To: design team
Subject: dish cupboard

Our country-kitchen customers want somewhere to show their plates, keep cutlery and pots, and serve from. We will make a wooden step-back cupboard: closed storage and drawers below, an open serving surface, and a shallower glazed cupboard above. Plan for 200 a year.

- **Space:** shut, with handles, at most 950 mm wide, 550 mm deep and 2200 mm high.
- **Delivery:** two people carry it upstairs. No carried section over 55 kg or 1.4 m long. It is joined on site with hand tools.
- **Serving surface:** 650 to 850 mm high, at least 400 mm deep, with 300 mm clear above it.
- **Loads:** 20 kg on each shelf or cupboard floor, with under 3 mm of sag on the shelves; 30 kg on the serving surface; 5 kg in each drawer.
- **Drawers:** under 50 N to pull, up to two-thirds open. Cutlery lies in a single layer, apart from serving tools that need 75 mm of depth.
- **Doors:** open at least 150°. They let go between 10 and 40 N at the handle, whichever is pulled first. Dust must not blow straight in where doors meet.
- **Stability:** empty, with everything open, it stands unaided. Once installed it resists a 200 N forward pull at the top. Walls have studs at 450 mm centres and skirting up to 18 mm thick.
- **Climate:** heated homes, 35 to 65% humidity. Nothing may split or bind over the year.
- **Upkeep:** customers can change shelf heights. A broken pane is replaced at home without taking a door frame apart.

We are a small furniture works with sawing, planing, routing, moulding, lathe and milling work, veneering, bending and a finishing room. Local firms supply castings, sheet metal, glass, upholstery, plastics and hardware.

The designer's answer:

## What pulls, bends and swells it

Three things govern the design. A 200 N pull at the top of a cupboard about 2 m high makes nearly 400 N·m about its front feet. Dishes load the shelves for years. And solid wood moves about 1.5% across its grain over a heated year, which is 7 mm on a side 470 mm deep.

## Two cases, parted under the counter

I settle on 1985 mm high, with a case 800 mm wide and 860 mm over the crown. In one piece that would be 1985 mm long and about 85 kg, so it must divide.

Parting it above the counter would leave the upper case standing on two 27 mm cheeks, with the site joint in full view. I part it below. The counter becomes the upper case's foot, and that case is 1269 mm tall and about 45 kg. Four dry dowels locate it. Four M6 bolts, reached with the drawers out, pull it down onto rails in the base. If the pull acts on this joint alone, a rear bolt carries 200 × 1269 / 391 / 2 = 325 N. I expect its insert to hold about 2 kN in oak.

The counter top is at 738 mm. The upper case is 300 mm deep and flush at the rear, which leaves 170 mm of open counter in front and a niche 352 mm high.

## Holding it to the wall

Empty and open, I estimate that 115 N at 1.7 m would tip it, or 196 N·m. Ballast for the missing 201 N·m, at mid-depth, would weigh 201 / (9.81 × 0.235) = 87 kg. That rules ballast out.

Two slotted steel angle brackets behind the crown do the job. They are 455 mm apart, to land on studs, and slide back 20 mm to reach past the skirting. A pull at one end of the crown loads the nearer bracket most, with 200 × 657.5 / 455 = 289 N. Its bend then sees 289 × 23.5 / (25 × 3² / 6) = 181 MPa, below the 235 MPa at which mild steel yields.

## Wide boards that move together

Veneered board would stay still, but its core would show at every moulded, fluted or scroll-cut edge. I use edge-glued oak for the sides, floors, counter, cheeks and shelves. Every board has its width from front to back, so the case swells as one.

Pieces that cross this movement need freedom. Drawer runners and crown returns are fixed at the front and slide on slotted screws behind. The beech bearer between the drawer dividers has 3 mm of room at its dry rear end; the opening there moves 351 × 1.5% = 5.3 mm, half of it either way. Oak-faced plywood backs, 6 mm thick, keep both cases square.

The sides are 27 mm thick. A 13.5 mm deep housing leaves half of that, and a 10 mm dowel in the end has 8.5 mm of wood on each face.

## Shelves for 20 kg

The upper shelf is 260 × 18 mm over 742 mm. With oak at 10,000 MPa it sags 5 × 200 × 742³ / (384 × 10,000 × 126,360) = 0.84 mm, or about 1.7 mm if creep doubles it. At 12 mm thick it would reach 2.8 mm at once and go on creeping. Each shelf is notched over four steel pins, so it can't slide forward. Three holes at 30 mm pitch for each pin give a choice of heights.

## Doors that open flat and let go lightly

Concealed cup hinges commonly stop near 110°, and their 35 mm cup would nearly fill a 40 mm stile. Brass butt hinges with their pins in front of the case let each inset door swing past 180°.

Where a pair meets there is a 3 mm gap. Four 40 mm stiles swell 160 × 1.5% = 2.4 mm, so it never closes. Lapped stiles would cover the gap, but the glazed pair would then need two different stiles. An oak strip glued behind the left door covers it and keeps them alike. To pass the catches it stops 18 mm short at each end, where dust would blow straight in. There an 8 mm oak peg, glued into the case between the two catches, stands behind the gap and laps the strip's end by 3 mm. In dry air the gap opens to 3 + 2.4 / 2 = 4.2 mm, which the peg still covers.

The strip also makes a left door, pulled first, take the right one with it, so four catches let go at once. At 7 N each that is 28 N, against 14 N for a single door. Catches above 10 N would break the 40 N limit.

## Panes that come out again

Each glazed door has four panes of 3 mm float glass, edged with foam tape. A pane slides sideways into a groove in the stile. Pinned beads hold it top and bottom, and a screwed strip behind the upright bar stops it sliding back. All of these come off from behind, and the glued frame stays whole.

## One deep drawer beside two shallow ones

The drawers hang on beech runners in grooves in their sides. A rail between the shallow drawers would cut their fronts to (98 − 20 − 8) / 2 = 35 mm and the space inside to 26 mm. Side-hung, they sit 2 mm apart with 46 mm fronts and 37 mm inside. The deep drawer has 85 mm.

Full, that drawer weighs about 67 N. At 290 mm out its weight, taken at mid-length, acts 82 mm in front of the runners' noses, and its rear end is held 133 mm behind them. The contacts carry 108 and 41 N, so with friction of 0.2 it pulls at 30 N. Its 4 mm plywood bottom sags 5 × 50 × 316³ / (384 × 6000 × 2144) = 1.6 mm, with 5 mm free beneath.

With nothing to stop it, a full drawer could be pulled right out and land on someone's feet. So an oak pin, glued into one side of each drawer, meets an oak peg in the case at 300 mm; two-thirds of the box is 287 mm. The peg is pushed by hand through the case's side once the drawer is in. Its head stands 8 mm out, under the counter's 15 mm overhang, where fingers can draw it back 6 mm to free the drawer for the bolts. A 200 N tug acts 3.5 mm in from the case's side and bends the 8 mm peg with 200 × 3.5 / (π × 8³ / 32) = 14 MPa, which is little for oak.

## Making about four a week

This volume pays for drilling jigs but not for moulds. Wide boards are glued up and routed, so housings end round and tenon corners have cutter relief. Rails and stiles are planed, sawn, tenoned and mortised. Crown, cross bars and glazing strips are run as mouldings. Backs, door panels and drawer bottoms are cut from plywood. Drawer boxes are beech with grooved corner joints. The knobs and the deep drawer's drop pull are turned from brass bar, and the drawers' pegs from oak. Hinges, catches, brackets, glass, tape, pins, dowels and screws are bought.

## From drawer frame to wall

Dividers, bearer and four rails are doweled into a frame, then glued between the base sides with the floor and plinth. Runners and back follow. The upper case is built from its top down to the counter, stood on the base and bolted down. Dust pegs, catches and shelves go in, then the finished doors are hung and the drawers slid in and pegged. The wall screws come last, on site.

## Check against the brief

**Space:** met, at 860 × 498 × 1985 mm with crown and pulls.

**Delivery:** length met at 1269 mm. Mass is met by estimate, at about 45 kg for the heavier case; weigh the first one. The bolts need only a hex key.

**Serving surface:** met, at 738 mm high, over 460 mm deep and 352 mm clear.

**Loads:** shelf sag is met by calculation. The cupboard floors are thicker and wider than the upper shelf, so their 20 kg is met too. The counter alone bends 0.6 mm under 300 N at its middle: 300 × 746³ / (48 × 10,000 × 417,000). Its stress is 300 × 746 / 4 / 37,900 = 1.5 MPa, a small part of oak's strength, so the 30 kg is met. The drawers are met by calculation.

**Drawers:** 30 N is met if the friction holds; to be tested. Both depths are met.

**Doors:** the angle is met, and so are 14 and 28 N at the catches' rating. Dust is met: the strips cover the gap between the doors, and the pegs its last 18 mm at each end.

**Stability:** standing unaided is met by estimate. The doors and drawers weigh about 14 kg, against some 70 kg behind the front feet. The 200 N pull is met at the brackets; the wall screws must be chosen and tested on site. The 20 mm slide covers the skirting. Against a thinner one, only the screws' grip stops the top from slipping forward by the unused part of that slide, until a screw meets the slot's end; to be tested.

**Climate:** the gaps and slots cover the calculated movement, except at the runners' rearmost screws: 405 × 1.5% = 6.1 mm, against 6 mm of travel. Those slots must be lengthened. The plinth is glued across the sides' grain over about 100 mm, which moves 1.5 mm. That risk stays open: its tenons must be glued only near the floor board, and its lower edge raised clear of the ground; then to be tested through a winter.

**Upkeep:** both met.

**Other weak spots:** Only friction holds the drawers' pegs, whose heads a child can reach, and a drawer whose peg is missing can still be pulled right out; their grip is to be tested through a winter. Before release each peg also needs a catch that a child can't undo, which isn't in the model yet. A left door shut last stays ajar on its strip, so the customer's instructions must say to shut it first. The strikes' screws sit 6 mm from the stile ends; if a trial stile splits, they must move inward. The cheek screws run in end grain and may see 570 N if the glued dowels carry nothing; to be tested. A 270 mm plate laid flat in the middle fouls the upper dust strip, or on the cupboard floor the peg below it, and to stand upright behind the glass it needs a shelf left out. The buyer has yet to say what size of plate must fit; 270 mm would need a deeper upper case and other shelf heights.

design.py (build123d, millimetres) builds the pieces and their assembly, and ends with product, the parts list, where each made piece names the folder of its shop programs. Its other words: bodies: what moves as one, the first standing still; joins: how the copies of a body hold; joints: a tree, each at 0 in the pose drawn; stops: copies that meet at the end of a range; order: each copy with the way it comes from, and how far; show: about six seconds of the product at work; carries: the load of its use; yearly: how many are made in a year; spec: the ratings, loads, sizes and flows of such a product. Part 1 of 2:

FILE: design.py
"""Oak step-back cupboard: a base with drawers and panel doors, a niche, and a glazed upper case."""
from math import asin, atan2, degrees, hypot, radians, tan

from build123d import *


# Cases
WIDTH, HEIGHT = 800, 1985
DEPTH, UPPER_DEPTH = 470, 300
SIDE_T, BOARD_T, COUNTER_T = 27, 20, 22
FLOOR_Z = 102  # underside of the base floor
RAIL_Z = 578  # underside of the drawer rails
POCKET_H = 98  # opening for the drawers
NICHE_H = 352
CROWN_H, CROWN_OUT = 60, 30
SET_BACK = 3  # floor, rails and top lie behind the front edges of the sides
EDGE_R = 3
FLUTE_R, FLUTE_DEPTH, FLUTE_STOP = 8, 2.5, 25  # in the front edges of the base sides
OVERHANG, COVE_R, NOSE_R = 15, 8, 5  # ogee edge of counter and upper floor
PLINTH_BAND_H, PLINTH_BAND_T = 25, 5
DIVIDER_T = 22
DRAWER_RAIL_W, COUNTER_RAIL_W = 55, 90
BACK_T, REBATE_W, COUNTER_REBATE_H = 6, 18, 16
HALF = WIDTH / 2 - SIDE_T
COUNTER_RAIL_Z = RAIL_Z + BOARD_T + POCKET_H
BASE_H = COUNTER_RAIL_Z + BOARD_T
COUNTER_Z = BASE_H + COUNTER_T
FLUTE_ZS = FLOOR_Z + BOARD_T + FLUTE_STOP, BASE_H - FLUTE_STOP
UPPER_Y, UPPER_Z = DEPTH - UPPER_DEPTH, COUNTER_Z + NICHE_H + BOARD_T
UPPER_H = HEIGHT - UPPER_Z
CROWN_Z = HEIGHT - CROWN_H
TOP_Z = CROWN_Z - BOARD_T
PLINTH_Y = SET_BACK + PLINTH_BAND_T + BOARD_T  # rear face of the plinth
BACK_Y = DEPTH - BACK_T
FLOOR_W, TOP_W = BACK_Y - SET_BACK, UPPER_DEPTH - BACK_T - SET_BACK
# Front edge of a cheek: depth, height and radius of each corner
SCROLL = [(18, 36, 20), (56, 72, 10), (56, 88, 5), (70, 88, 6), (70, 256, 6), (54, 256, 8), (38, 276, 30), (30, 304, 6), (6, 304, 14)]

# Joints of the cases
FIT = 0.2  # room for glue
TENON_L, TENON_T, SHOULDER, RELIEF_R = 13, 10, 11, 3
DOWEL_D, SHORT_DOWEL, LONG_DOWEL, DOWEL_IN_FACE = 10, 30, 60, 13
RAIL_DOWELS = (15, 40)  # from the outer edge of a rail
DIVIDER_DOWEL_YS = [edge + s * y for edge, s in ((SET_BACK, 1), (BACK_Y, -1)) for y in RAIL_DOWELS]
BEARER_H, BEARER_GAP, BEARER_DOWEL, BEARER_DOWEL_ZS = 80, 3, 40, (-15, 15)
BEARER_YS = SET_BACK + DRAWER_RAIL_W, BACK_Y - DRAWER_RAIL_W - BEARER_GAP
CHEEK_DOWELS, CHEEK_SCREW_YS = (50, 150, 250), (85, 215)
DOWEL_XS = -HALF - SIDE_T / 2, HALF + SIDE_T / 2
CROWN_SCREW_YS, CROWN_SCREW_Z = (50, 260), 40
BASE_BACK_SCREW_ZS, UPPER_BACK_SCREW_ZS = (150, 410, 670), (80, 420, 760)
COUNTER_BACK_SCREW_XS, RAIL_BACK_SCREW_XS = (-300, 0, 300), (-130, 130)
BACK_SCREW_XS = -HALF - REBATE_W / 2, HALF + REBATE_W / 2
BASE_BACK_SCREWS = [(x, z) for x in BACK_SCREW_XS for z in BASE_BACK_SCREW_ZS]
BASE_BACK_SCREWS += [(0, FLOOR_Z + BOARD_T / 2)] + [(x, RAIL_Z + BOARD_T / 2) for x in RAIL_BACK_SCREW_XS]
UPPER_BACK_SCREWS = [(x, z) for x in BACK_SCREW_XS for z in (COUNTER_Z + NICHE_H / 2, *[UPPER_Z + h for h in UPPER_BACK_SCREW_ZS])]
UPPER_BACK_SCREWS += [(0, UPPER_Z - BOARD_T / 2), (0, TOP_Z + BOARD_T / 2)] + [(x, COUNTER_Z - COUNTER_REBATE_H / 2) for x in COUNTER_BACK_SCREW_XS]
BACK_SCREWS = BASE_BACK_SCREWS + UPPER_BACK_SCREWS
UPPER_BACK_Z = COUNTER_Z - COUNTER_REBATE_H + 0.5
SLOT_TRAVEL = 6  # lets solid wood swell under a screw

# The cases part under the counter, on which the upper one stands flat. Dry dowels locate it, and four M6 bolts,
# reached with the drawers out, draw it down on the counter rails
LOCATING_YS, DRY_PLAY = (120, 320), 0.5
BOLT_XS, BOLT_IN, BOLT_HOLE = (-310, 310), 70, 8
BOLT_YS = SET_BACK + BOLT_IN, BACK_Y - BOLT_IN
BOLT_D, BOLT_L, BOLT_THREAD, BOLT_SHANK, BOLT_HEAD, BOLT_HEAD_H, BOLT_KEY = 6, 35, 30, 5.3, 14.5, 2, 4
INSERT_L, INSERT_D, INSERT_LEAD, INSERT_SOCKET, INSERT_PILOT = 15, 12, 3.5, 4, 9.5

# Anti-tip brackets behind the crown, as far apart as wall studs. They slide back over a skirting board's gap,
# and are fixed on site with screws that suit the wall
BRACKET_XS, BRACKET_L, BRACKET_H, BRACKET_W, BRACKET_T = (-227.5, 227.5), 90, 40, 25, 3
BRACKET_SCREW_YS, BRACKET_SLIDE, WALL_HOLE_D, WALL_HOLE_Z = (-60, -35), 20, 5.5, 25

# Screws and nails: diameter and length; those of the strikes are thin and short, to spare the ends of the stiles
HINGE_SCREW, STRIKE_SCREW, CATCH_SCREW, STRIP_SCREW = (3.5, 20), (2.5, 12), (3, 16), (2.5, 16)
BACK_SCREW, RUNNER_SCREW, CHEEK_SCREW, CROWN_SCREW, BRACKET_SCREW = (3, 20), (3.5, 30), (4.5, 55), (4, 40), (4, 20)
PULL_SCREW, NAIL, NAIL_PILOT = (4, 30), (1.2, 15), 1
WASHER_D, WASHER_T, LOCK_WASHER_T = 12, 1, 0.9

# Shelves
SHELF_T, SHELF_GAP = 18, 2
BASE_SHELF_W, BASE_SHELF_Z = 360, 360
UPPER_SHELF_W, UPPER_SHELF_ZS = 260, (1332, 1482, 1692)
PIN_D, PIN_IN, PIN_OUT = 5, 7.5, 8.5  # shelf support pin 5 x 16
PIN_INSET, PIN_PITCH, NOTCH_W, NOTCH_L = 40, 30, 6, 11

# Brass butt hinge 63 x 35
HINGE_L, HINGE_W, LEAF_T, KNUCKLE_D, HINGE_PIN_D = 63, 35, 1.3, 5.6, 3
HINGE_HOLE_Y, HINGE_HOLE_ZS, HINGE_INSET, HEAD_PROUD = 10.3, (-23, 0, 23), 85, 0.25
RECESS_R, RECESS_PLAY = 1.5, 0.5

# Magnetic catch 40 x 13 and its strike; a door has two light ones and lets go at 14 N, a pair of doors at 28 N
CATCH_X, CATCH_L, CATCH_W, CATCH_H, CATCH_BLOCK, CATCH_EAR = 25, 40, 13, 13, 20, 3
CATCH_SLOT_XS, CATCH_SLOT_Y, POLE_H, POLE_PROUD = (-15, 15), 6.9, 9, 0.8
STRIKE_L, STRIKE_W, STRIKE_T, STRIKE_HOLE_XS, HEAD_SUNK = 30, 12, 1.2, (-11.5, 11.5), 0.2

# Doors
DOOR_T, STILE_W, RAIL_W, GAP = 20, 40, 46, 2
HINGE_GAP = KNUCKLE_D - 2 * LEAF_T
MEETING_GAP = 3  # room for four stiles to swell and for a door's edge to swing past
DOOR_W = HALF - HINGE_GAP - MEETING_GAP / 2
RAIL_L = DOOR_W - 2 * STILE_W
CATCH_Y = DOOR_T + STRIKE_T  # the catches' poles, from the front of the case
GLAZED_H = TOP_Z - UPPER_Z - 2 * GAP
PANELLED_H = RAIL_Z - FLOOR_Z - BOARD_T - 2 * GAP
PANELLED_Z, GLAZED_Z = RAIL_Z - GAP - PANELLED_H / 2, TOP_Z - GAP - GLAZED_H / 2
GLAZED_OPEN, PANELLED_OPEN = 150, 146  # degrees
DOOR_TENON_T, DOOR_TENON_L, DOOR_TENON_ZS = 6, 22, (15, 39)  # set in, clear of the strikes' screws
MORTISE_SHORT = 1  # the round ends of a mortise locate the tenon's corners
BAR_TENON_L, BAR_TENON_H = 10, 14
PANEL_T, PANEL_GROOVE, PANEL_PLAY = 6, 7, 0.5
BAR_W, CROSS_BAR_H = 25, 28
REBATE_Y, GLASS_T, GLASS_REBATE, GLASS_PLAY = 11, 3, 6, 1
LIGHT_W, LIGHT_H = (RAIL_L - BAR_W) / 2, (GLAZED_H - 2 * RAIL_W - CROSS_BAR_H) / 2
LIGHT_ZS = [s * (CROSS_BAR_H + LIGHT_H) / 2 for s in (-1, 1)]
TAPE_T, TAPE_LAP, TAPE_SQUEEZED = 1, 4.5, 0.7  # foam tape folded round the edge of a pane
GLASS_Y, BEAD_Y = REBATE_Y + TAPE_SQUEEZED, REBATE_Y + GLASS_T + 2 * TAPE_SQUEEZED
PANE_W, PANE_H = (size + 2 * (GLASS_REBATE - GLASS_PLAY) for size in (LIGHT_W, LIGHT_H))
NAIL_Y, NAIL_XS = (BEAD_Y + DOOR_T) / 2, (-75, 85)  # staggered, so that they pass each other in the cross bar
STRIP_SCREW_ZS = (-96, 96)
DUST_W, DUST_T, DUST_LAP, DUST_SHORT = 23, 6, 15, 18
PEG_D, DUST_PEG_Y, DUST_PEG_IN, DUST_PEG_OUT = 8, 31, 12, 23  # between two catches, behind the end of a dust strip
KNOB_IN, PANELLED_KNOB_Z = CATCH_X - MEETING_GAP / 2, 80  # the doors take the drawers' knobs

# Drawers
FRONT_W, FRONT_T, FRONT_PROUD, FRONT_R = HALF - DIVIDER_T / 2 - 2 * GAP, 22, 3, 5
DEEP_H, SHALLOW_H = POCKET_H - 2 * GAP, (POCKET_H - 3 * GAP) / 2
DRAWER_X, DRAWER_Z = (HALF + DIVIDER_T / 2) / 2, COUNTER_RAIL_Z - POCKET_H / 2
SHALLOW_ZS = [DRAWER_Z + s * (SHALLOW_H + GAP) / 2 for s in (-1, 1)]
BOX_L, BOX_W, BOX_SIDE_T, WALL_T = 430, 348, 16, 14
BACK_DROP = 4  # a drawer's back passes under the bolt heads
LIP_T, LOCK_T, TONGUE_L = 8, 6, 5  # lock joint at the corners
BOTTOM_T, BOTTOM_UP, BOTTOM_GROOVE = 4, 5, 4
RUNNER_L, RUNNER_T, RUNNER_H, RUNNER_PLAY, RUNNER_SCREW_IN = 452, 12, 16, 0.8, 28
RUNNER_Y = LIP_T - FRONT_PROUD
RUNNER_SCREW_YS = [SET_BACK + RUNNER_SCREW_IN - RUNNER_Y + k * (FLOOR_W - 2 * RUNNER_SCREW_IN) / 3 for k in range(4)]
LEAD_IN, LEAD_ANGLE = 4, 30  # on a runner's nose
LEAD_L = LEAD_IN / tan(radians(LEAD_ANGLE))
RUNNER_GROOVE = RUNNER_T + RUNNER_PLAY - (FRONT_W + 2 * GAP - BOX_W) / 2
BOX_HALF = BOX_W / 2 - BOX_SIDE_T
# A pin in a drawer's side meets a peg through the case's side, past two-thirds open
STOP_TRAVEL, STOP_Y, STOP_UP, STOP_IN, STOP_OUT, PEG_HEAD, PEG_TIGHT = 300, 20, 15.5, 10.5, 5.5, (13, 8), 0.05
STOP_PIN_Y = STOP_Y + PEG_D + STOP_TRAVEL - RUNNER_Y - BOX_L / 2  # from the middle of the drawer's side

# Pulls
KNOB_D, KNOB_H, KNOB_RIM, STEM_D = 28, 22, 16, 12
ROSETTE_D, ROSETTE_Z, POST_D, POST_H = 34, 12, 13, 23
KNOB_THREAD, ROSETTE_THREAD, CORE_D, CORE_PAST = 11, 9, 3.3, 2  # M4
PIVOT_H, PIVOT_PLAY, FORK_W, FORK_DEPTH = 18, 0.4, 4.5, 9.5
PIVOT_D, PIVOT_L, PIVOT_WALL, PIVOT_SLOT = 2, 10, 0.4, 0.24  # spring pin ISO 8752, tight in the post and free in the drop
DROP_L, DROP_D, BULB_Z, SHANK_D, EYE_T, EYE_L = 29, 14, 20, 7, 4, 8

# The way a face looks
UP, DOWN = Rot(0, 0, 0), Rot(180, 0, 0)
FRONT, REAR = Rot(90, 0, 0), Rot(-90, 0, 0)
LEFT, RIGHT = Rot(0, -90, 0), Rot(0, 90, 0)
FLIP, ABOUT = Rot(0, 180, 0), Rot(0, 0, 180)
BOTH = (-1, 1)
CUT = Mode.SUBTRACT


def span(size, middle=0):
    return middle - size / 2, middle + size / 2


def block(x, y, z, mode=Mode.ADD):
    """A box between two limits on each axis."""
    with Locations((x[0], y[0], z[0])):
        Box(x[1] - x[0], y[1] - y[0], z[1] - z[0], align=Align.MIN, mode=mode)


def holes(face, points, d, depth):
    with Locations(*[Pos(p) * face for p in points]):
        Hole(d / 2, depth)


def pilots(face, points, screw, through):
    """Pilot holes for a screw that first passes through so much."""
    holes(face, points, round(0.7 * screw[0], 1), screw[1] - through + 1)


def countersinks(face, points, screw, depth):
    with Locations(*[Pos(p) * face for p in points]):
        CounterSinkHole((screw[0] + 0.5) / 2, screw[0], depth, counter_sink_angle=90)


def screw_slot(screw, depth):
    """The room of a countersunk slot along y."""
    with BuildPart() as slot:
        with BuildSketch():
            SlotCenterToCenter(SLOT_TRAVEL, 2 * screw[0], rotation=90)
        extrude(amount=-(screw[0] - 0.5) / 2, taper=45)
        with BuildSketch():
            SlotCenterToCenter(SLOT_TRAVEL, screw[0] + 0.5, rotation=90)
        extrude(amount=-depth)
    return slot.part


def hinge_zs(door_h, middle=0):
    return span(door_h - 2 * HINGE_INSET, middle)


def hinge_seats(zs):
    """Recesses and pilots for hinge leaves in the face x = 0."""
    reach = (HINGE_W - KNUCKLE_D) / 2 + RECESS_PLAY
    with BuildSketch(Plane.YZ) as seats:
        with Locations(*[(0, z) for z in zs]):
            RectangleRounded(2 * reach, HINGE_L + 2 * RECESS_PLAY, RECESS_R)
    extrude(seats.sketch, LEAF_T, mode=CUT)
    pilots(LEFT, [(0, HINGE_HOLE_Y - KNUCKLE_D / 2, z + h) for z in zs for h in HINGE_HOLE_ZS], HINGE_SCREW, 0)


def pin_ys(shelf_w, depth):
    return span(shelf_w - 2 * PIN_INSET, depth - BACK_T - SHELF_GAP - shelf_w / 2)


# ---- Cases: all wide oak is edge-glued, with its width from front to back, so that it swells as one

def case_side(height, depth, flats, upright, hinges, shelf_w, shelves, screws):
    """A right side, inner face at x = 0. flats and upright: (y, z, width) of the boards that it takes."""
    with BuildPart() as side:
        block((0, SIDE_T), (0, depth), (0, height))
        fillet(side.edges().filter_by(Axis.Z).group_by(Axis.Y)[0], EDGE_R)
        block((0, REBATE_W), (depth - BACK_T, depth), (0, height), CUT)
        with BuildSketch(Plane.YZ):  # housings and mortises
            for y, z, width in flats:
                with Locations((y + width / 2, z + TENON_T / 2)):
                    SlotCenterToCenter(width - 2 * SHOULDER, TENON_T + FIT)
            y, z, width = upright
            with Locations((y - TENON_T / 2, z + width / 2)):
                SlotCenterToCenter(width - 2 * SHOULDER, TENON_T + FIT, rotation=90)
        extrude(amount=TENON_L + 0.5, mode=CUT)
        hinge_seats(hinges)
        holes(LEFT, [(0, y, z + PIN_D / 2 + k * PIN_PITCH) for y in pin_ys(shelf_w, depth) for z in shelves for k in (-1, 0, 1)], PIN_D, PIN_IN + 2)
        pilots(REAR, [(REBATE_W / 2, depth - BACK_T, z) for z in screws], BACK_SCREW, BACK_T)
    return side.part


def end_dowel_holes(face, z, ys, depth):
    holes(face, [(SIDE_T / 2, y, z) for y in ys], DOWEL_D, depth + 1)


def base_side(runner_zs):
    rails = [(y, z, w) for z, w in ((RAIL_Z, DRAWER_RAIL_W), (COUNTER_RAIL_Z, COUNTER_RAIL_W)) for y in (SET_BACK, BACK_Y - w)]
    with BuildPart() as side:
        add(case_side(BASE_H, DEPTH, [(SET_BACK, FLOOR_Z, FLOOR_W), *rails], (PLINTH_Y, 0, FLOOR_Z),
                      hinge_zs(PANELLED_H, PANELLED_Z), BASE_SHELF_W, [BASE_SHELF_Z], BASE_BACK_SCREW_ZS))
        flute_y, (low, high) = FLUTE_DEPTH - FLUTE_R, FLUTE_ZS
        with BuildSketch(Plane.YZ.offset(SIDE_T / 2)):
            with Locations((flute_y, (low + high) / 2)):
                SlotCenterToCenter(high - low, 2 * FLUTE_R, rotation=90)
            split(bisect_by=Plane.YZ.offset(flute_y))
        revolve(axis=Axis((SIDE_T / 2, flute_y, 0), (0, 0, 1)), mode=CUT)
        pilots(LEFT, [(0, RUNNER_Y + y, z) for y in RUNNER_SCREW_YS for z in runner_zs], RUNNER_SCREW, RUNNER_T)
        holes(LEFT, [(0, STOP_Y, z + STOP_UP) for z in runner_zs], PEG_D - PEG_TIGHT, SIDE_T)
        end_dowel_holes(UP, BASE_H, LOCATING_YS, SHORT_DOWEL - DOWEL_IN_FACE)
    return side.part


def make_base_side_right():
    return base_side(SHALLOW_ZS)


def make_base_side_left():
    return mirror(base_side([DRAWER_Z]), Plane.YZ)


def make_upper_side_right():
    with BuildPart() as side:
        add(case_side(UPPER_H, UPPER_DEPTH, [(SET_BACK, TOP_Z - UPPER_Z, TOP_W)], (BOARD_T, CROWN_Z - UPPER_Z, CROWN_H),
                      hinge_zs(GLAZED_H, GLAZED_Z - UPPER_Z), UPPER_SHELF_W, [z - UPPER_Z for z in UPPER_SHELF_ZS], UPPER_BACK_SCREW_ZS))
        end_dowel_holes(DOWN, 0, CHEEK_DOWELS, (LONG_DOWEL - BOARD_T) / 2)
        fixed, sliding = [(0, y, CROWN_Z - UPPER_Z + CROWN_SCREW_Z) for y in CROWN_SCREW_YS]
        countersinks(LEFT, [fixed], CROWN_SCREW, SIDE_T)
        add(Pos(sliding) * LEFT * screw_slot(CROWN_SCREW, SIDE_T), mode=CUT)
    return side.part


def make_upper_side_left():
    return mirror(make_upper_side_right(), Plane.YZ)


def make_cheek_right():
    corners = [(y, z) for y, z, r in SCROLL]
    with BuildPart() as cheek:
        with BuildSketch(Plane.YZ) as outline:
            Polygon((UPPER_DEPTH, 0), (UPPER_DEPTH, NICHE_H), (corners[-1][0], NICHE_H), *corners[::-1], (corners[0][0], 0), align=None)
            for y, z, r in SCROLL:
                fillet(outline.vertices().sort_by_distance((y, z, 0))[0], r)
        extrude(amount=SIDE_T)
        fillet([e for face in cheek.faces().filter_by(Axis.X) for e in face.edges() if e.center().Y < UPPER_DEPTH / 3], EDGE_R)
        block((0, REBATE_W), (UPPER_DEPTH - BACK_T, UPPER_DEPTH), (0, NICHE_H), CUT)
        end_dowel_holes(UP, NICHE_H, CHEEK_DOWELS, (LONG_DOWEL - BOARD_T) / 2)
        end_dowel_holes(DOWN, 0, CHEEK_DOWELS[::2], SHORT_DOWEL - DOWEL_IN_FACE)
        pilots(DOWN, [(SIDE_T / 2, y, 0) for y in CHEEK_SCREW_YS], CHEEK_SCREW, COUNTER_T)
        pilots(REAR, [(REBATE_W / 2, UPPER_DEPTH - BACK_T, NICHE_H / 2)], BACK_SCREW, BACK_T)
    return cheek.part


def make_cheek_left():
    return mirror(make_cheek_right(), Plane.YZ)


def tenoned_board(width, thickness=BOARD_T):
    """A board between the sides, with a bare-faced tenon at each end."""
    with BuildPart() as board:
        block((-HALF, HALF), (0, width), (0, thickness))
        with BuildSketch():
            with Locations((0, width / 2)):
                Rectangle(2 * (HALF + TENON_L), width - 2 * SHOULDER)
                with GridLocations(2 * (HALF + RELIEF_R), width - 2 * SHOULDER, 2, 2):
                    Circle(RELIEF_R, mode=CUT)  # the cutter's run-out, which leaves the shoulder square
        extrude(amount=TENON_T)
    return board.part


def catch_pilots(face, z, front=SET_BACK):
    """For two catches, with a hole for the dust peg between them."""
    holes(face, [(0, DUST_PEG_Y - front, z)], PEG_D, DUST_PEG_IN + 1)
    pilots(face, [(s * CATCH_X + x, CATCH_Y + CATCH_SLOT_Y - front, z) for s in BOTH for x in CATCH_SLOT_XS], CATCH_SCREW, CATCH_EAR)


def make_base_floor():
    with BuildPart() as floor:
        add(tenoned_board(FLOOR_W))
        catch_pilots(UP, BOARD_T)
        pilots(REAR, [(0, FLOOR_W, BOARD_T / 2)], BACK_SCREW, BACK_T)
    return floor.part


def make_top():
    with BuildPart() as top:
        add(tenoned_board(TOP_W))
        catch_pilots(DOWN, 0)
        pilots(REAR, [(0, TOP_W, BOARD_T / 2)], BACK_SCREW, BACK_T)
        pilots(UP, [(x, TOP_W + BACK_T + y, BOARD_T) for x in BRACKET_XS for y in BRACKET_SCREW_YS], BRACKET_SCREW, BRACKET_T)
    return top.part

def make_top_rail():
    return tenoned_board(CROWN_H)


def make_plinth():
    with BuildPart() as plinth:
        add(tenoned_board(FLOOR_Z, BOARD_T + PLINTH_BAND_T))
        block((-HALF, HALF), (PLINTH_BAND_H, FLOOR_Z), (BOARD_T, BOARD_T + PLINTH_BAND_T), CUT)
        fillet(plinth.edges().filter_by(Axis.X).group_by(Axis.Z)[-1].sort_by(Axis.Y)[-1], EDGE_R)
    return plinth.part


def drawer_rail():
    with BuildPart() as rail:
        add(tenoned_board(DRAWER_RAIL_W))
        holes(UP, [(0, y, BOARD_T) for y in RAIL_DOWELS], DOWEL_D, DOWEL_IN_FACE)
    return rail.part


def make_rear_drawer_rail():
    with BuildPart() as rail:
        add(drawer_rail())
        pilots(FRONT, [(x, 0, BOARD_T / 2) for x in RAIL_BACK_SCREW_XS], BACK_SCREW, BACK_T)
    return rail.part


def make_front_drawer_rail():
    with BuildPart() as rail:
        add(drawer_rail())
        catch_pilots(DOWN, 0)
    return rail.part


def make_counter_rail():
    with BuildPart() as rail:
        add(tenoned_board(COUNTER_RAIL_W))
        holes(DOWN, [(0, y, 0) for y in RAIL_DOWELS], DOWEL_D, DOWEL_IN_FACE)
        holes(UP, [(x, BOLT_IN, BOARD_T) for x in BOLT_XS], BOLT_HOLE, BOARD_T)
    return rail.part

def inner_runner_pilots(ys):
    for face, x, zs in zip((LEFT, RIGHT), span(DIVIDER_T), ([DRAWER_Z], SHALLOW_ZS)):
        pilots(face, [(x, y, z - DRAWER_Z) for y in ys for z in zs], RUNNER_SCREW, RUNNER_T)


def make_divider():
    """Stands between the drawers, at the front and at the rear, and carries the ends of the inner runners."""
    with BuildPart() as divider:
        block(span(DIVIDER_T), (0, DRAWER_RAIL_W), span(POCKET_H))
        for face, z in zip((DOWN, UP), span(POCKET_H)):
            holes(face, [(0, y, z) for y in RAIL_DOWELS], DOWEL_D, SHORT_DOWEL - DOWEL_IN_FACE + 1)
        holes(REAR, [(0, DRAWER_RAIL_W, z) for z in BEARER_DOWEL_ZS], DOWEL_D, BEARER_DOWEL / 2 + 1)
        inner_runner_pilots([RUNNER_SCREW_IN])
    return divider.part


def make_centre_bearer():
    """Backs the inner runners from divider to divider. Its rear dowels are dry, so that the sides can swell."""
    with BuildPart() as bearer:
        block(span(DIVIDER_T), BEARER_YS, span(BEARER_H))
        for face, y in zip((FRONT, REAR), BEARER_YS):
            holes(face, [(0, y, z) for z in BEARER_DOWEL_ZS], DOWEL_D, BEARER_DOWEL / 2 + 1)
        inner_runner_pilots([RUNNER_Y + y for y in RUNNER_SCREW_YS[1:-1]])
    return bearer.part


def ogee_section(width, thickness):
    """A board's section, with a cove over a rounded nose at both edges."""
    tip, ledge = width / 2, thickness - COVE_R
    root, top = tip - NOSE_R, tip - NOSE_R - COVE_R
    with BuildSketch() as profile:
        with BuildLine():
            Polyline((top, thickness), (0, thickness), (0, 0), (root, 0))
            RadiusArc((root, 0), (tip, NOSE_R), -NOSE_R)
            Line((tip, NOSE_R), (tip, ledge - NOSE_R))
            RadiusArc((tip, ledge - NOSE_R), (root, ledge), -NOSE_R)
            RadiusArc((root, ledge), (top, thickness), COVE_R)
        make_face()
        mirror(about=Plane.YZ)
    return profile.sketch


def moulded_board(depth, thickness, rebate_h):
    """A board over a case, with an ogee edge on three sides and a stopped rebate for the upper back."""
    across = Plane.XZ.offset(-depth) * ogee_section(WIDTH + 2 * OVERHANG, thickness)
    along = Pos(0, depth) * (Plane.YZ * ogee_section(2 * (depth + OVERHANG), thickness))
    with BuildPart() as board:
        extrude(across, depth + OVERHANG, dir=(0, -1, 0))
        extrude(along, WIDTH, both=True, mode=Mode.INTERSECT)
        with BuildSketch(Plane.XY.offset(thickness)):
            with Locations((0, depth)):
                RectangleRounded(2 * (HALF + REBATE_W + RELIEF_R), 2 * BACK_T, RELIEF_R)
        extrude(amount=-rebate_h, mode=CUT)
    return board.part


def make_counter():
    with BuildPart() as counter:
        add(moulded_board(DEPTH, COUNTER_T, COUNTER_REBATE_H))
        holes(UP, [(x, UPPER_Y + y, COUNTER_T) for x in DOWEL_XS for y in CHEEK_DOWELS[::2]], DOWEL_D, DOWEL_IN_FACE)
        countersinks(DOWN, [(x, UPPER_Y + y, 0) for x in DOWEL_XS for y in CHEEK_SCREW_YS], CHEEK_SCREW, COUNTER_T)
        holes(DOWN, [(x, y, 0) for x in DOWEL_XS for y in LOCATING_YS], DOWEL_D + DRY_PLAY, DOWEL_IN_FACE + 1)
        holes(DOWN, [(x, y, 0) for x in BOLT_XS for y in BOLT_YS], INSERT_PILOT, INSERT_L + 2)
        pilots(REAR, [(x, BACK_Y, COUNTER_T - COUNTER_REBATE_H / 2) for x in COUNTER_BACK_SCREW_XS], BACK_SCREW, BACK_T)
    return counter.part


def make_upper_floor():
    with BuildPart() as floor:
        add(moulded_board(UPPER_DEPTH, BOARD_T, BOARD_T))
        holes(UP, [(x, y, BOARD_T) for x in DOWEL_XS for y in CHEEK_DOWELS], DOWEL_D, BOARD_T)
        catch_pilots(UP, BOARD_T, front=0)
        pilots(REAR, [(0, UPPER_DEPTH - BACK_T, BOARD_T / 2)], BACK_SCREW, BACK_T)
    return floor.part


def crown(length, mitred_ends):
    """A length of cornice along x, its back at y = 0: bead, cove, ovolo and fillet."""
    with BuildPart() as moulding:
        with BuildSketch(Plane.YZ):
            with BuildLine():
                Polyline((-27, 51), (-CROWN_OUT, 51), (-CROWN_OUT, CROWN_H), (0, CROWN_H), (0, 0), (-5, 0))
                ThreePointArc((-5, 0), (-9, 4), (-5, 8))
                RadiusArc((-5, 8), (-10, 25), -25)
                Line((-10, 25), (-14, 25))
                RadiusArc((-14, 25), (-27, 51), 45)
            make_face()
        extrude(amount=length / 2 + CROWN_OUT, both=True)
        for s in BOTH:
            split(bisect_by=Plane((s * length / 2, 0, 0), z_dir=(-s, -1 if s in mitred_ends else 0, 0)))
    return moulding.part


def make_crown_front():
    return crown(WIDTH, BOTH)


def make_crown_return_right():
    with BuildPart() as moulding:
        add(crown(UPPER_DEPTH, [-1]))
        pilots(REAR, [(y - UPPER_DEPTH / 2, 0, CROWN_SCREW_Z) for y in CROWN_SCREW_YS], CROWN_SCREW, SIDE_T)
    return moulding.part


def make_crown_return_left():
    return mirror(make_crown_return_right(), Plane.YZ)


def back(low, high, screws):
    with BuildPart() as panel:
        block(span(2 * (HALF + REBATE_W) - 1), (0, BACK_T), (0, high - low))
        countersinks(REAR, [(x, BACK_T, z - low) for x, z in screws], BACK_SCREW, BACK_T)
    return panel.part


def make_base_back():
    return back(FLOOR_Z, BASE_H - 0.5, BASE_BACK_SCREWS)


def make_upper_back():
    return back(UPPER_BACK_Z, TOP_Z + BOARD_T, UPPER_BACK_SCREWS)


def shelf(width):
    with BuildPart() as board:
        block(span(2 * (HALF - SHELF_GAP)), (-width, 0), (0, SHELF_T))
        fillet(board.edges().filter_by(Axis.X).group_by(Axis.Y)[0], EDGE_R)
        with BuildSketch():  # notches that drop over the pins
            with Locations(*[(s * (HALF - SHELF_GAP), y) for s in BOTH for y in (PIN_INSET - width, -PIN_INSET)]):
                SlotOverall(2 * NOTCH_L, NOTCH_W)
        extrude(amount=PIN_D, mode=CUT)
    return board.part


def make_base_shelf():
    return shelf(BASE_SHELF_W)


def make_upper_shelf():
    return shelf(UPPER_SHELF_W)


# ---- Doors: front face at y = 0, half height at z = 0

def stile(height, glazed):
    """Outer edge at x = 0; mortises and the groove for glass or panel in the inner edge."""
    low, high = DOOR_TENON_ZS
    with BuildPart() as piece:
        block((0, STILE_W), (0, DOOR_T), span(height))
        inner = Plane.YZ.offset(STILE_W)
        with BuildSketch(inner):
            with Locations(*[(DOOR_T / 2, z) for z in span(height - low - high)]):
                SlotCenterToCenter(high - low - MORTISE_SHORT, DOOR_TENON_T + FIT, rotation=90)
        extrude(amount=-DOOR_TENON_L - 0.5, mode=CUT)
        y, width, depth = (GLASS_Y + GLASS_T / 2, BEAD_Y - REBATE_Y, GLASS_REBATE) if glazed else (DOOR_T / 2, PANEL_T + FIT, PANEL_GROOVE)
        with BuildSketch(inner):
            with Locations((y, 0)):
                SlotCenterToCenter(height - 2 * (RAIL_W - depth), width, rotation=90)
        extrude(amount=-depth, mode=CUT)
        if glazed:
            with BuildSketch(inner):
                with Locations((DOOR_T / 2, 0)):
                    SlotCenterToCenter(BAR_TENON_H - MORTISE_SHORT, DOOR_TENON_T + FIT, rotation=90)
            extrude(amount=-BAR_TENON_L - 0.5, mode=CUT)
    return piece.part


def hinge_stile(height, glazed):
    with BuildPart() as piece:
        add(stile(height, glazed))
        hinge_seats(hinge_zs(height))
    return piece.part


def meeting_stile(height, glazed, knob_z):
    with BuildPart() as piece:
        add(stile(height, glazed))
        holes(REAR, [(KNOB_IN, DOOR_T, knob_z)], PULL_SCREW[0] + 0.5, DOOR_T)
        pilots(REAR, [(KNOB_IN + x, DOOR_T, z) for x in STRIKE_HOLE_XS for z in span(height - STRIKE_W)], STRIKE_SCREW, STRIKE_T)
    return piece.part


def make_glazed_hinge_stile():
    return hinge_stile(GLAZED_H, True)


def make_glazed_meeting_stile():
    return meeting_stile(GLAZED_H, True, 0)


def make_panel_hinge_stile():
    return hinge_stile(PANELLED_H, False)


def make_panel_meeting_stile_left():
    return meeting_stile(PANELLED_H, False, -PANELLED_KNOB_Z)


def make_panel_meeting_stile_right():
    return meeting_stile(PANELLED_H, False, PANELLED_KNOB_Z)


def make_panel_rail():
    with BuildPart() as rail:
        block(span(RAIL_L), (0, DOOR_T), (0, RAIL_W))
        block(span(RAIL_L), span(PANEL_T + FIT, DOOR_T / 2), (RAIL_W - PANEL_GROOVE, RAIL_W), CUT)
        block(span(RAIL_L + 2 * DOOR_TENON_L), span(DOOR_TENON_T, DOOR_T / 2), DOOR_TENON_ZS)
    return rail.part


def make_door_panel():
    border = 2 * (PANEL_GROOVE - PANEL_PLAY)
    with BuildPart() as panel:
        Box(RAIL_L + border, PANEL_T, PANELLED_H - 2 * RAIL_W + border)
    return panel.part


def make_glazed_rail():
    ledge = RAIL_W - GLASS_REBATE
    with BuildPart() as rail:
        block(span(RAIL_L), (0, DOOR_T), (0, RAIL_W))
        block(span(RAIL_L), (REBATE_Y, DOOR_T), (ledge, RAIL_W), CUT)
        block(span(BAR_W + FIT), (0, DOOR_T), (ledge, RAIL_W), CUT)  # takes the upright bar
        block(span(RAIL_L + 2 * DOOR_TENON_L), span(DOOR_TENON_T, DOOR_T / 2), DOOR_TENON_ZS)
        holes(UP, [(x, NAIL_Y, ledge) for x in NAIL_XS], NAIL_PILOT, NAIL[1] - GLASS_REBATE)
    return rail.part


def make_cross_bar():
    spine = span(CROSS_BAR_H - 2 * GLASS_REBATE)
    with BuildPart() as bar:
        block(span(RAIL_L), (0, REBATE_Y), span(CROSS_BAR_H))
        block(span(RAIL_L), (REBATE_Y, DOOR_T), spine)
        block(span(BAR_W + FIT), (0, REBATE_Y), span(CROSS_BAR_H), CUT)  # lap for the upright bar
        for s in BOTH:
            block(span(BAR_TENON_L, s * (RAIL_L + BAR_TENON_L) / 2), span(DOOR_TENON_T, DOOR_T / 2), span(BAR_TENON_H))
        for s, face, z in zip(BOTH, (DOWN, UP), spine):
            holes(face, [(s * x, NAIL_Y, z) for x in NAIL_XS], NAIL_PILOT, NAIL[1] - GLASS_REBATE)
    return bar.part


def make_upright_bar():
    with BuildPart() as bar:
        block(span(BAR_W), (0, REBATE_Y), span(GLAZED_H - 2 * (RAIL_W - GLASS_REBATE)))
        pilots(REAR, [(0, REBATE_Y, z + h) for z in LIGHT_ZS for h in STRIP_SCREW_ZS], STRIP_SCREW, DOOR_T - REBATE_Y)
    return bar.part


def make_glazing_strip():
    with BuildPart() as strip:
        block(span(BAR_W), (BEAD_Y, DOOR_T), span(LIGHT_H))
        block(span(BAR_W - 2 * GLASS_REBATE), (REBATE_Y, BEAD_Y), span(LIGHT_H))  # keeps the panes in the stiles' grooves
        countersinks(REAR, [(0, DOOR_T, z) for z in STRIP_SCREW_ZS], STRIP_SCREW, DOOR_T - REBATE_Y)
    return strip.part


def make_glass_bead():
    with BuildPart() as bead:
        block(span(RAIL_L - 2 * GLASS_PLAY), (BEAD_Y, DOOR_T), (-GLASS_REBATE, 0))
        holes(UP, [(x, NAIL_Y, 0) for x in NAIL_XS], NAIL_PILOT, GLASS_REBATE)
    return bead.part


def dust_strip(door_h):
    """Lies behind the gap between two doors, and stops short of the catches."""
    with BuildPart() as strip:
        block((-DUST_LAP, DUST_W - DUST_LAP), (0, DUST_T), span(door_h - 2 * DUST_SHORT))
    return strip.part


def make_upper_dust_strip():
    return dust_strip(GLAZED_H)


def make_lower_dust_strip():
    return dust_strip(PANELLED_H)


# ---- Drawers: half height at z = 0

def bottom_z(height):
    return BOTTOM_UP - height / 2


def bottom_groove(height):
    return bottom_z(height), bottom_z(height) + BOTTOM_T + FIT


def drawer_front(height, pull_z):
    with BuildPart() as front:
        block(span(FRONT_W), (0, LIP_T), span(height))
        fillet(front.faces().sort_by(Axis.Y)[0].edges(), FRONT_R)
        block(span(2 * BOX_HALF), (LIP_T, FRONT_T), span(height))
        block(span(2 * (BOX_HALF + TONGUE_L)), (LIP_T + LOCK_T, FRONT_T), span(height))
        block(span(FRONT_W), (FRONT_T - BOTTOM_GROOVE, FRONT_T), bottom_groove(height), CUT)
        holes(REAR, [(0, FRONT_T, pull_z)], PULL_SCREW[0] + 0.5, FRONT_T)
    return front.part


def drawer_side(height, pin_y):
    """Inner face at x = 0; both ends are alike, so that it serves left and right. Only the one next to the case's side takes a stop pin."""
    with BuildPart() as side:
        block((0, BOX_SIDE_T), span(BOX_L), span(height))
        for y in span(BOX_L - LOCK_T - WALL_T):
            block((0, TONGUE_L + FIT), span(WALL_T - LOCK_T + FIT, y), span(height), CUT)
        block((0, BOTTOM_GROOVE), span(BOX_L), bottom_groove(height), CUT)
        block((BOX_SIDE_T - RUNNER_GROOVE, BOX_SIDE_T), span(BOX_L), span(RUNNER_H + RUNNER_PLAY, -RUNNER_PLAY / 2), CUT)
        holes(RIGHT, [(BOX_SIDE_T, pin_y, STOP_UP)], PEG_D, STOP_IN + 1)
    return side.part


def drawer_back(height):
    zs = -height / 2, height / 2 - BACK_DROP
    with BuildPart() as wall:
        block(span(2 * BOX_HALF), (0, WALL_T), zs)
        block(span(2 * (BOX_HALF + TONGUE_L)), (0, WALL_T - LOCK_T), zs)
        block(span(BOX_W), (0, BOTTOM_GROOVE), bottom_groove(height), CUT)
    return wall.part


def make_deep_drawer_front():
    return drawer_front(DEEP_H, ROSETTE_Z)


def make_deep_drawer_side():
    return drawer_side(DEEP_H, -STOP_PIN_Y)


def make_deep_drawer_back():
    return drawer_back(DEEP_H)


def make_shallow_drawer_front():
    return drawer_front(SHALLOW_H, 0)


def make_shallow_drawer_side():
    return drawer_side(SHALLOW_H, STOP_PIN_Y)


def make_shallow_drawer_back():
    return drawer_back(SHALLOW_H)


def make_drawer_bottom():
    border = 2 * (BOTTOM_GROOVE - PANEL_PLAY)
    with BuildPart() as bottom:
        block(span(2 * BOX_HALF + border), span(BOX_L - 2 * WALL_T + border), (0, BOTTOM_T))
    return bottom.part


def make_runner():
    """Carries and guides a drawer; both are waxed when it is fitted. The tapered nose finds the groove, and its flat stops the drawer."""
    fixed, *sliding = [(0, y, RUNNER_T) for y in RUNNER_SCREW_YS]
    with BuildPart() as runner:
        block(span(RUNNER_H), (0, RUNNER_L), (0, RUNNER_T))
        for s in BOTH:
            split(bisect_by=Plane((s * RUNNER_H / 2, LEAD_L, 0), z_dir=(-s * LEAD_L, LEAD_IN, 0)))
        split(bisect_by=Plane((0, LEAD_L, RUNNER_T), z_dir=(0, LEAD_IN, -LEAD_L)))
        countersinks(UP, [fixed], RUNNER_SCREW, RUNNER_T)
        add([Pos(point) * screw_slot(RUNNER_SCREW, RUNNER_T) for point in sliding], mode=CUT)
    return runner.part


def make_drawer_peg():
    """Stops a drawer. A hand pushes it through the case's side from outside, and pulls it out again."""
    head_d, head_h = PEG_HEAD
    with BuildPart() as peg:
        Cylinder(head_d / 2, head_h, align=(Align.CENTER, Align.CENTER, Align.MIN))
        fillet(peg.edges().sort_by(Axis.Z)[-1], 2)
        Cylinder(PEG_D / 2, SIDE_T + STOP_OUT, align=(Align.CENTER, Align.CENTER, Align.MAX))
        chamfer(peg.edges().sort_by(Axis.Z)[0], 0.5)
    return peg.part


# ---- Pulls: turned about z, seated at z = 0

def knob_outline():
    r, stem = KNOB_D / 2, STEM_D / 2
    with BuildLine() as outline:
        Polyline((0, KNOB_H), (0, 0), (stem, 0), (stem, 8))
        RadiusArc((stem, 8), (11, 13), 5)
        RadiusArc((11, 13), (r, KNOB_RIM), -3)
        RadiusArc((r, KNOB_RIM), (10.5, 19.5), -3.5)
        Polyline((10.5, 19.5), (8.5, 19.5), (7.5, 20.5), (4, 20.5))
        RadiusArc((4, 20.5), (0, KNOB_H), -6.5)
    return outline.wire()


def rosette_outline():
    r, post = ROSETTE_D / 2, POST_D / 2
    with BuildLine() as outline:
        Polyline((post - 2, POST_H), (0, POST_H), (0, 0), (r, 0), (r, 1))
        RadiusArc((r, 1), (r - 1.5, 2.5), -1.5)
        Line((r - 1.5, 2.5), (13, 2.5))
        RadiusArc((13, 2.5), (post, 6), -20)
        Line((post, 6), (post, POST_H - 2))
        RadiusArc((post, POST_H - 2), (post - 2, POST_H), -2)
    return outline.wire()

def drop_outline():
    """The pivot is at z = 0."""
    r, shank = DROP_D / 2, SHANK_D / 2
    with BuildLine() as outline:
        Line((0, shank), (0, -DROP_L))
        RadiusArc((0, -DROP_L), (2.5, 2.5 - DROP_L), -2.5)
        RadiusArc((2.5, 2.5 - DROP_L), (r, -BULB_Z), -r)
        RadiusArc((r, -BULB_Z), (5, -14), -10)
        RadiusArc((5, -14), (shank, -9.5), 7.5)
        Line((shank, -9.5), (shank, 0))
        RadiusArc((shank, 0), (0, shank), -shank)
    return outline.wire()


def turned(outline):
    with BuildPart() as piece:
        with BuildSketch(Plane.XZ):
            make_face(outline.edges())
        revolve(axis=Axis.Z)
    return piece.part


def make_knob():
    with BuildPart() as knob:
        add(turned(knob_outline()))
        holes(DOWN, [(0, 0, 0)], PULL_SCREW[0], KNOB_THREAD)  # M4
        holes(DOWN, [(0, 0, 0)], CORE_D, KNOB_THREAD + CORE_PAST)
    return knob.part


def make_rosette():
    with BuildPart() as rosette:
        add(turned(rosette_outline()))
        holes(DOWN, [(0, 0, 0)], PULL_SCREW[0], ROSETTE_THREAD)  # M4
        holes(DOWN, [(0, 0, 0)], CORE_D, ROSETTE_THREAD + CORE_PAST)
        block(span(FORK_W), span(ROSETTE_D), (POST_H - FORK_DEPTH, POST_H), CUT)
        holes(RIGHT, [(POST_D / 2, 0, PIVOT_H)], PIVOT_D, POST_D)
    return rosette.part


def make_drop():
    with BuildPart() as drop:
        add(turned(drop_outline()))
        for x in span(EYE_T + SHANK_D):
            block(span(SHANK_D, x), span(DROP_D), span(2 * EYE_L), CUT)
        holes(RIGHT, [(EYE_T / 2, 0, 0)], PIVOT_D + PIVOT_PLAY, EYE_T)
    return drop.part


# ---- Bought parts

def make_pane():
    with BuildPart() as pane:
        block(span(PANE_W), (GLASS_Y, GLASS_Y + GLASS_T), span(PANE_H))
    return pane.part

def make_glazing_tape():
    """Beds a pane on all four edges; drawn before the frame squeezes it."""
    ys = GLASS_Y - TAPE_T, GLASS_Y + GLASS_T + TAPE_T
    with BuildPart() as tape:
        block(span(PANE_W + 2 * TAPE_T), ys, span(PANE_H + 2 * TAPE_T))
        block(span(PANE_W - 2 * TAPE_LAP), ys, span(PANE_H - 2 * TAPE_LAP), CUT)
        add(make_pane(), mode=CUT)
    return tape.part


def make_wall_bracket():
    """Its foot lies on z = 0 and its back in y = 0."""
    first, last = BRACKET_SCREW_YS[0] - BRACKET_SLIDE, BRACKET_SCREW_YS[1]
    with BuildPart() as bracket:
        with BuildSketch(Plane.YZ):
            with BuildLine():
                middle = BRACKET_T / 2
                FilletPolyline((-BRACKET_L, middle), (-middle, middle), (-middle, BRACKET_H), radius=BRACKET_T + middle)
            trace(line_width=BRACKET_T)
        extrude(amount=BRACKET_W / 2, both=True)
        with BuildSketch():
            SlotCenterPoint((0, (first + last) / 2), (0, last), BRACKET_SCREW[0] + 0.5)
        extrude(amount=BRACKET_T, mode=CUT)
        holes(REAR, [(0, 0, WALL_HOLE_Z)], WALL_HOLE_D, BRACKET_T)
    return bracket.part


def make_connector_bolt():
    with BuildPart() as bolt:
        Cylinder(BOLT_HEAD / 2, BOLT_HEAD_H, align=(Align.CENTER, Align.CENTER, Align.MIN))
        chamfer(bolt.edges().sort_by(Axis.Z)[-1], 0.9, 1.6)
        Cylinder(BOLT_SHANK / 2, BOLT_L, align=(Align.CENTER, Align.CENTER, Align.MAX))
        with Locations((0, 0, -BOLT_L)):
            Cylinder(BOLT_D / 2, BOLT_THREAD, align=(Align.CENTER, Align.CENTER, Align.MIN))
        chamfer(bolt.edges().sort_by(Axis.Z)[0], 0.6)
        with BuildSketch(Plane.XY.offset(BOLT_HEAD_H)):
            RegularPolygon(BOLT_KEY / 2, 6, major_radius=False)
        extrude(amount=-2.6, mode=CUT)
    return bolt.part


def make_wood_insert():
    """Cuts its own thread in the wood."""
    with BuildPart() as insert:
        Cylinder(INSERT_D / 2, INSERT_L, align=(Align.CENTER, Align.CENTER, Align.MAX))
        chamfer(insert.edges().group_by(Axis.Z)[0], 1.5)
        Hole(BOLT_D / 2)
        with BuildSketch():
            RegularPolygon(BOLT_D / 2 + 0.1, 6, major_radius=False)
        extrude(amount=-INSERT_SOCKET, mode=CUT)
    return insert.part


def hinge_leaf(side, knuckles):
    """Open flat, its back on z = 0 and the pin along y."""
    pitch = HINGE_L / 5
    with BuildPart() as leaf:
        block(sorted((side * (KNUCKLE_D / 2 + 0.2), side * HINGE_W / 2)), span(HINGE_L), (0, LEAF_T))
        fillet(leaf.edges().filter_by(Axis.Z).group_by(Axis.X)[-1 if side > 0 else 0], LEAF_T / 2)
        for k in knuckles:
            length = pitch - 0.15 * (abs(k) < 2)
            block(sorted((0, side * KNUCKLE_D)), span(length, k * pitch), (0, LEAF_T))
            with Locations(Pos(0, k * pitch, KNUCKLE_D / 2) * FRONT):
                Cylinder(KNUCKLE_D / 2, length)
        with Locations(*[(side * HINGE_HOLE_Y, y, LEAF_T) for y in HINGE_HOLE_ZS]):
            CounterSinkHole(1.95, 3.25, counter_sink_angle=90)
    return leaf.part


def make_hinge_fixed_leaf():
    with BuildPart() as leaf:
        add(hinge_leaf(-1, (-2, 0, 2)))
        with Locations(Pos(0, 0, KNUCKLE_D / 2) * FRONT):
            Cylinder(HINGE_PIN_D / 2, HINGE_L)
    return leaf.part


def make_hinge_moving_leaf():
    with BuildPart() as leaf:
        add(hinge_leaf(1, (-1, 1)))
        holes(FRONT, [(0, -HINGE_L / 2, KNUCKLE_D / 2)], HINGE_PIN_D + 0.06, HINGE_L)
    return leaf.part


def make_catch_housing():
    with BuildPart() as housing:
        block(span(CATCH_L), (POLE_PROUD, CATCH_W), (0, CATCH_EAR))
        fillet(housing.edges().filter_by(Axis.Z), 3)
        block(span(CATCH_BLOCK), (POLE_PROUD, CATCH_W), (0, CATCH_H))
        fillet(housing.edges().filter_by(Axis.Y).group_by(Axis.Z)[-1], 1)
        block(span(CATCH_BLOCK - 3.6), (0, CATCH_W - 1.4), span(POLE_H + 0.4, CATCH_H / 2), CUT)
        with BuildSketch():
            with Locations(*[(x, CATCH_SLOT_Y) for x in CATCH_SLOT_XS]):
                SlotOverall(6, 3.5, rotation=90)
        extrude(amount=CATCH_EAR, mode=CUT)
    return housing.part


def make_catch_magnet():
    with BuildPart() as magnet:
        block(span(CATCH_BLOCK - 4), (0, CATCH_W - 2.2), span(POLE_H, CATCH_H / 2))
        block(span(CATCH_BLOCK), (0, 2), span(POLE_H - 3, CATCH_H / 2), CUT)  # between the poles
    return magnet.part


def make_strike():
    with BuildPart() as strike:
        block(span(STRIKE_L), (-STRIKE_T, 0), span(STRIKE_W, CATCH_H / 2))
        fillet(strike.edges().filter_by(Axis.Y), 2)
        with Locations(*[Pos(x, 0, CATCH_H / 2) * REAR for x in STRIKE_HOLE_XS]):
            CounterSinkHole(1.7, 2.7, counter_sink_angle=90)
    return strike.part


def make_wood_screw(d, length):
    with BuildPart() as screw:
        with BuildSketch(Plane.XZ):
            Polygon((0, 0), (0, -length), (0.1, -length), (d / 2, 1.2 * d - length), (d / 2, -d / 2), (d, 0), align=None)
        revolve(axis=Axis.Z)
    return screw.part


def make_round_head(d, length, head_d, head_h):
    """A pan-head screw or a round-head nail."""
    with BuildPart() as screw:
        Cylinder(head_d / 2, head_h, align=(Align.CENTER, Align.CENTER, Align.MIN))
        fillet(screw.edges().sort_by(Axis.Z)[-1], 0.6 * head_h)
        Cylinder(d / 2, length, align=(Align.CENTER, Align.CENTER, Align.MAX))
    return screw.part


def make_dowel(length):
    with BuildPart() as dowel:
        Cylinder(DOWEL_D / 2, length)
        chamfer(dowel.edges().filter_by(GeomType.CIRCLE), 1.5)
        with PolarLocations(DOWEL_D / 2, 20, start_angle=9):  # flutes for the glue
            Cylinder(0.4, length, mode=CUT)
    return dowel.part


def make_shelf_pin():
    with BuildPart() as pin:
        with Locations((0, 0, -PIN_IN)):
            Cylinder(PIN_D / 2, PIN_IN + PIN_OUT, align=(Align.CENTER, Align.CENTER, Align.MIN))
        chamfer(pin.edges().filter_by(GeomType.CIRCLE), 0.5)
        Cylinder(3.5, 1.5, align=(Align.CENTER, Align.CENTER, Align.MIN))
    return pin.part


def make_rod_peg(inside, outside):
    """A length of dowel rod, glued into a hole in the face z = 0."""
    with BuildPart() as peg:
        with Locations((0, 0, -inside)):
            Cylinder(PEG_D / 2, inside + outside, align=(Align.CENTER, Align.CENTER, Align.MIN))
        chamfer(peg.edges().filter_by(GeomType.CIRCLE), 0.5)
    return peg.part


def make_washer():
    with BuildPart() as washer:
        Cylinder(WASHER_D / 2, WASHER_T, align=(Align.CENTER, Align.CENTER, Align.MIN))
        Hole(2.15)
    return washer.part


def make_lock_washer():
    """Keeps a pull tight when the wood shrinks; drawn pressed flat."""
    with BuildPart() as washer:
        Cylinder(3.8, LOCK_WASHER_T, align=(Align.CENTER, Align.CENTER, Align.MIN))
        Hole(2.3)
        with Locations(Pos(3.8, 0, LOCK_WASHER_T / 2) * Rot(30, 0, 0)):
            Box(3.8, 0.3, 4 * LOCK_WASHER_T, mode=CUT)
    return washer.part


def make_spring_pin():
    """Drawn pressed into its hole, with its slot in the line of the pull."""
    with BuildPart() as pin:
        Cylinder(PIVOT_D / 2, PIVOT_L, align=(Align.CENTER, Align.CENTER, Align.MAX))
        chamfer(pin.edges().filter_by(GeomType.CIRCLE), 0.45, PIVOT_WALL / 2)
        Hole(PIVOT_D / 2 - PIVOT_WALL)
        block(span(PIVOT_SLOT), (-PIVOT_D, 0), (-PIVOT_L, 0), CUT)
    return pin.part


# ---- Places. Doors in the order upper left, upper right, lower left, lower right; a right door hangs as a left one upside down.
DOOR_HS, OPENED = [GLAZED_H] * 2 + [PANELLED_H] * 2, [GLAZED_OPEN] * 2 + [PANELLED_OPEN] * 2
AXES = [Pos(s * (HALF - HINGE_GAP / 2), y - KNUCKLE_D / 2, z) * turn
        for y, z in ((UPPER_Y, GLAZED_Z), (0, PANELLED_Z)) for s, turn in zip(BOTH, (UP, FLIP))]
SWUNG = [axis * Rot(0, 0, -angle) for axis, angle in zip(AXES, OPENED)]
DOORS = [axis * Pos(HINGE_GAP / 2, KNUCKLE_D / 2, 0) for axis in SWUNG]
MIDDLES = [door * Pos(DOOR_W / 2, 0, 0) for door in DOORS]
FREE_EDGES = [door * Pos(DOOR_W, 0, 0) for door in DOORS]
FIXED_LEAVES = [axis * Pos(-KNUCKLE_D / 2, 0, z) * Rot(0, 0, -90) * REAR for axis, h in zip(AXES, DOOR_HS) for z in hinge_zs(h)]
MOVING_LEAVES = [axis * Pos(KNUCKLE_D / 2, 0, z) * Rot(0, 0, 90) * REAR for axis, h in zip(SWUNG, DOOR_HS) for z in hinge_zs(h)]
DOOR_RAILS = [middle * turn * Pos(0, 0, -h / 2) for middle, h in zip(MIDDLES, DOOR_HS) for turn in (UP, FLIP)]
LIGHTS = [middle * Pos(0, 0, z) for middle in MIDDLES[:2] for z in LIGHT_ZS]
PANES = [light * Pos(x, 0, 0) for light in LIGHTS for x in span(BAR_W + LIGHT_W)]
BEADS = [light * turn * Pos(0, 0, -LIGHT_H / 2) for light in LIGHTS for turn in (UP, FLIP)]
STRIKES = [edge * Pos(-KNOB_IN, CATCH_Y, z - CATCH_H / 2) for edge, h in zip(FREE_EDGES, DOOR_HS) for z in span(h - STRIKE_W)]
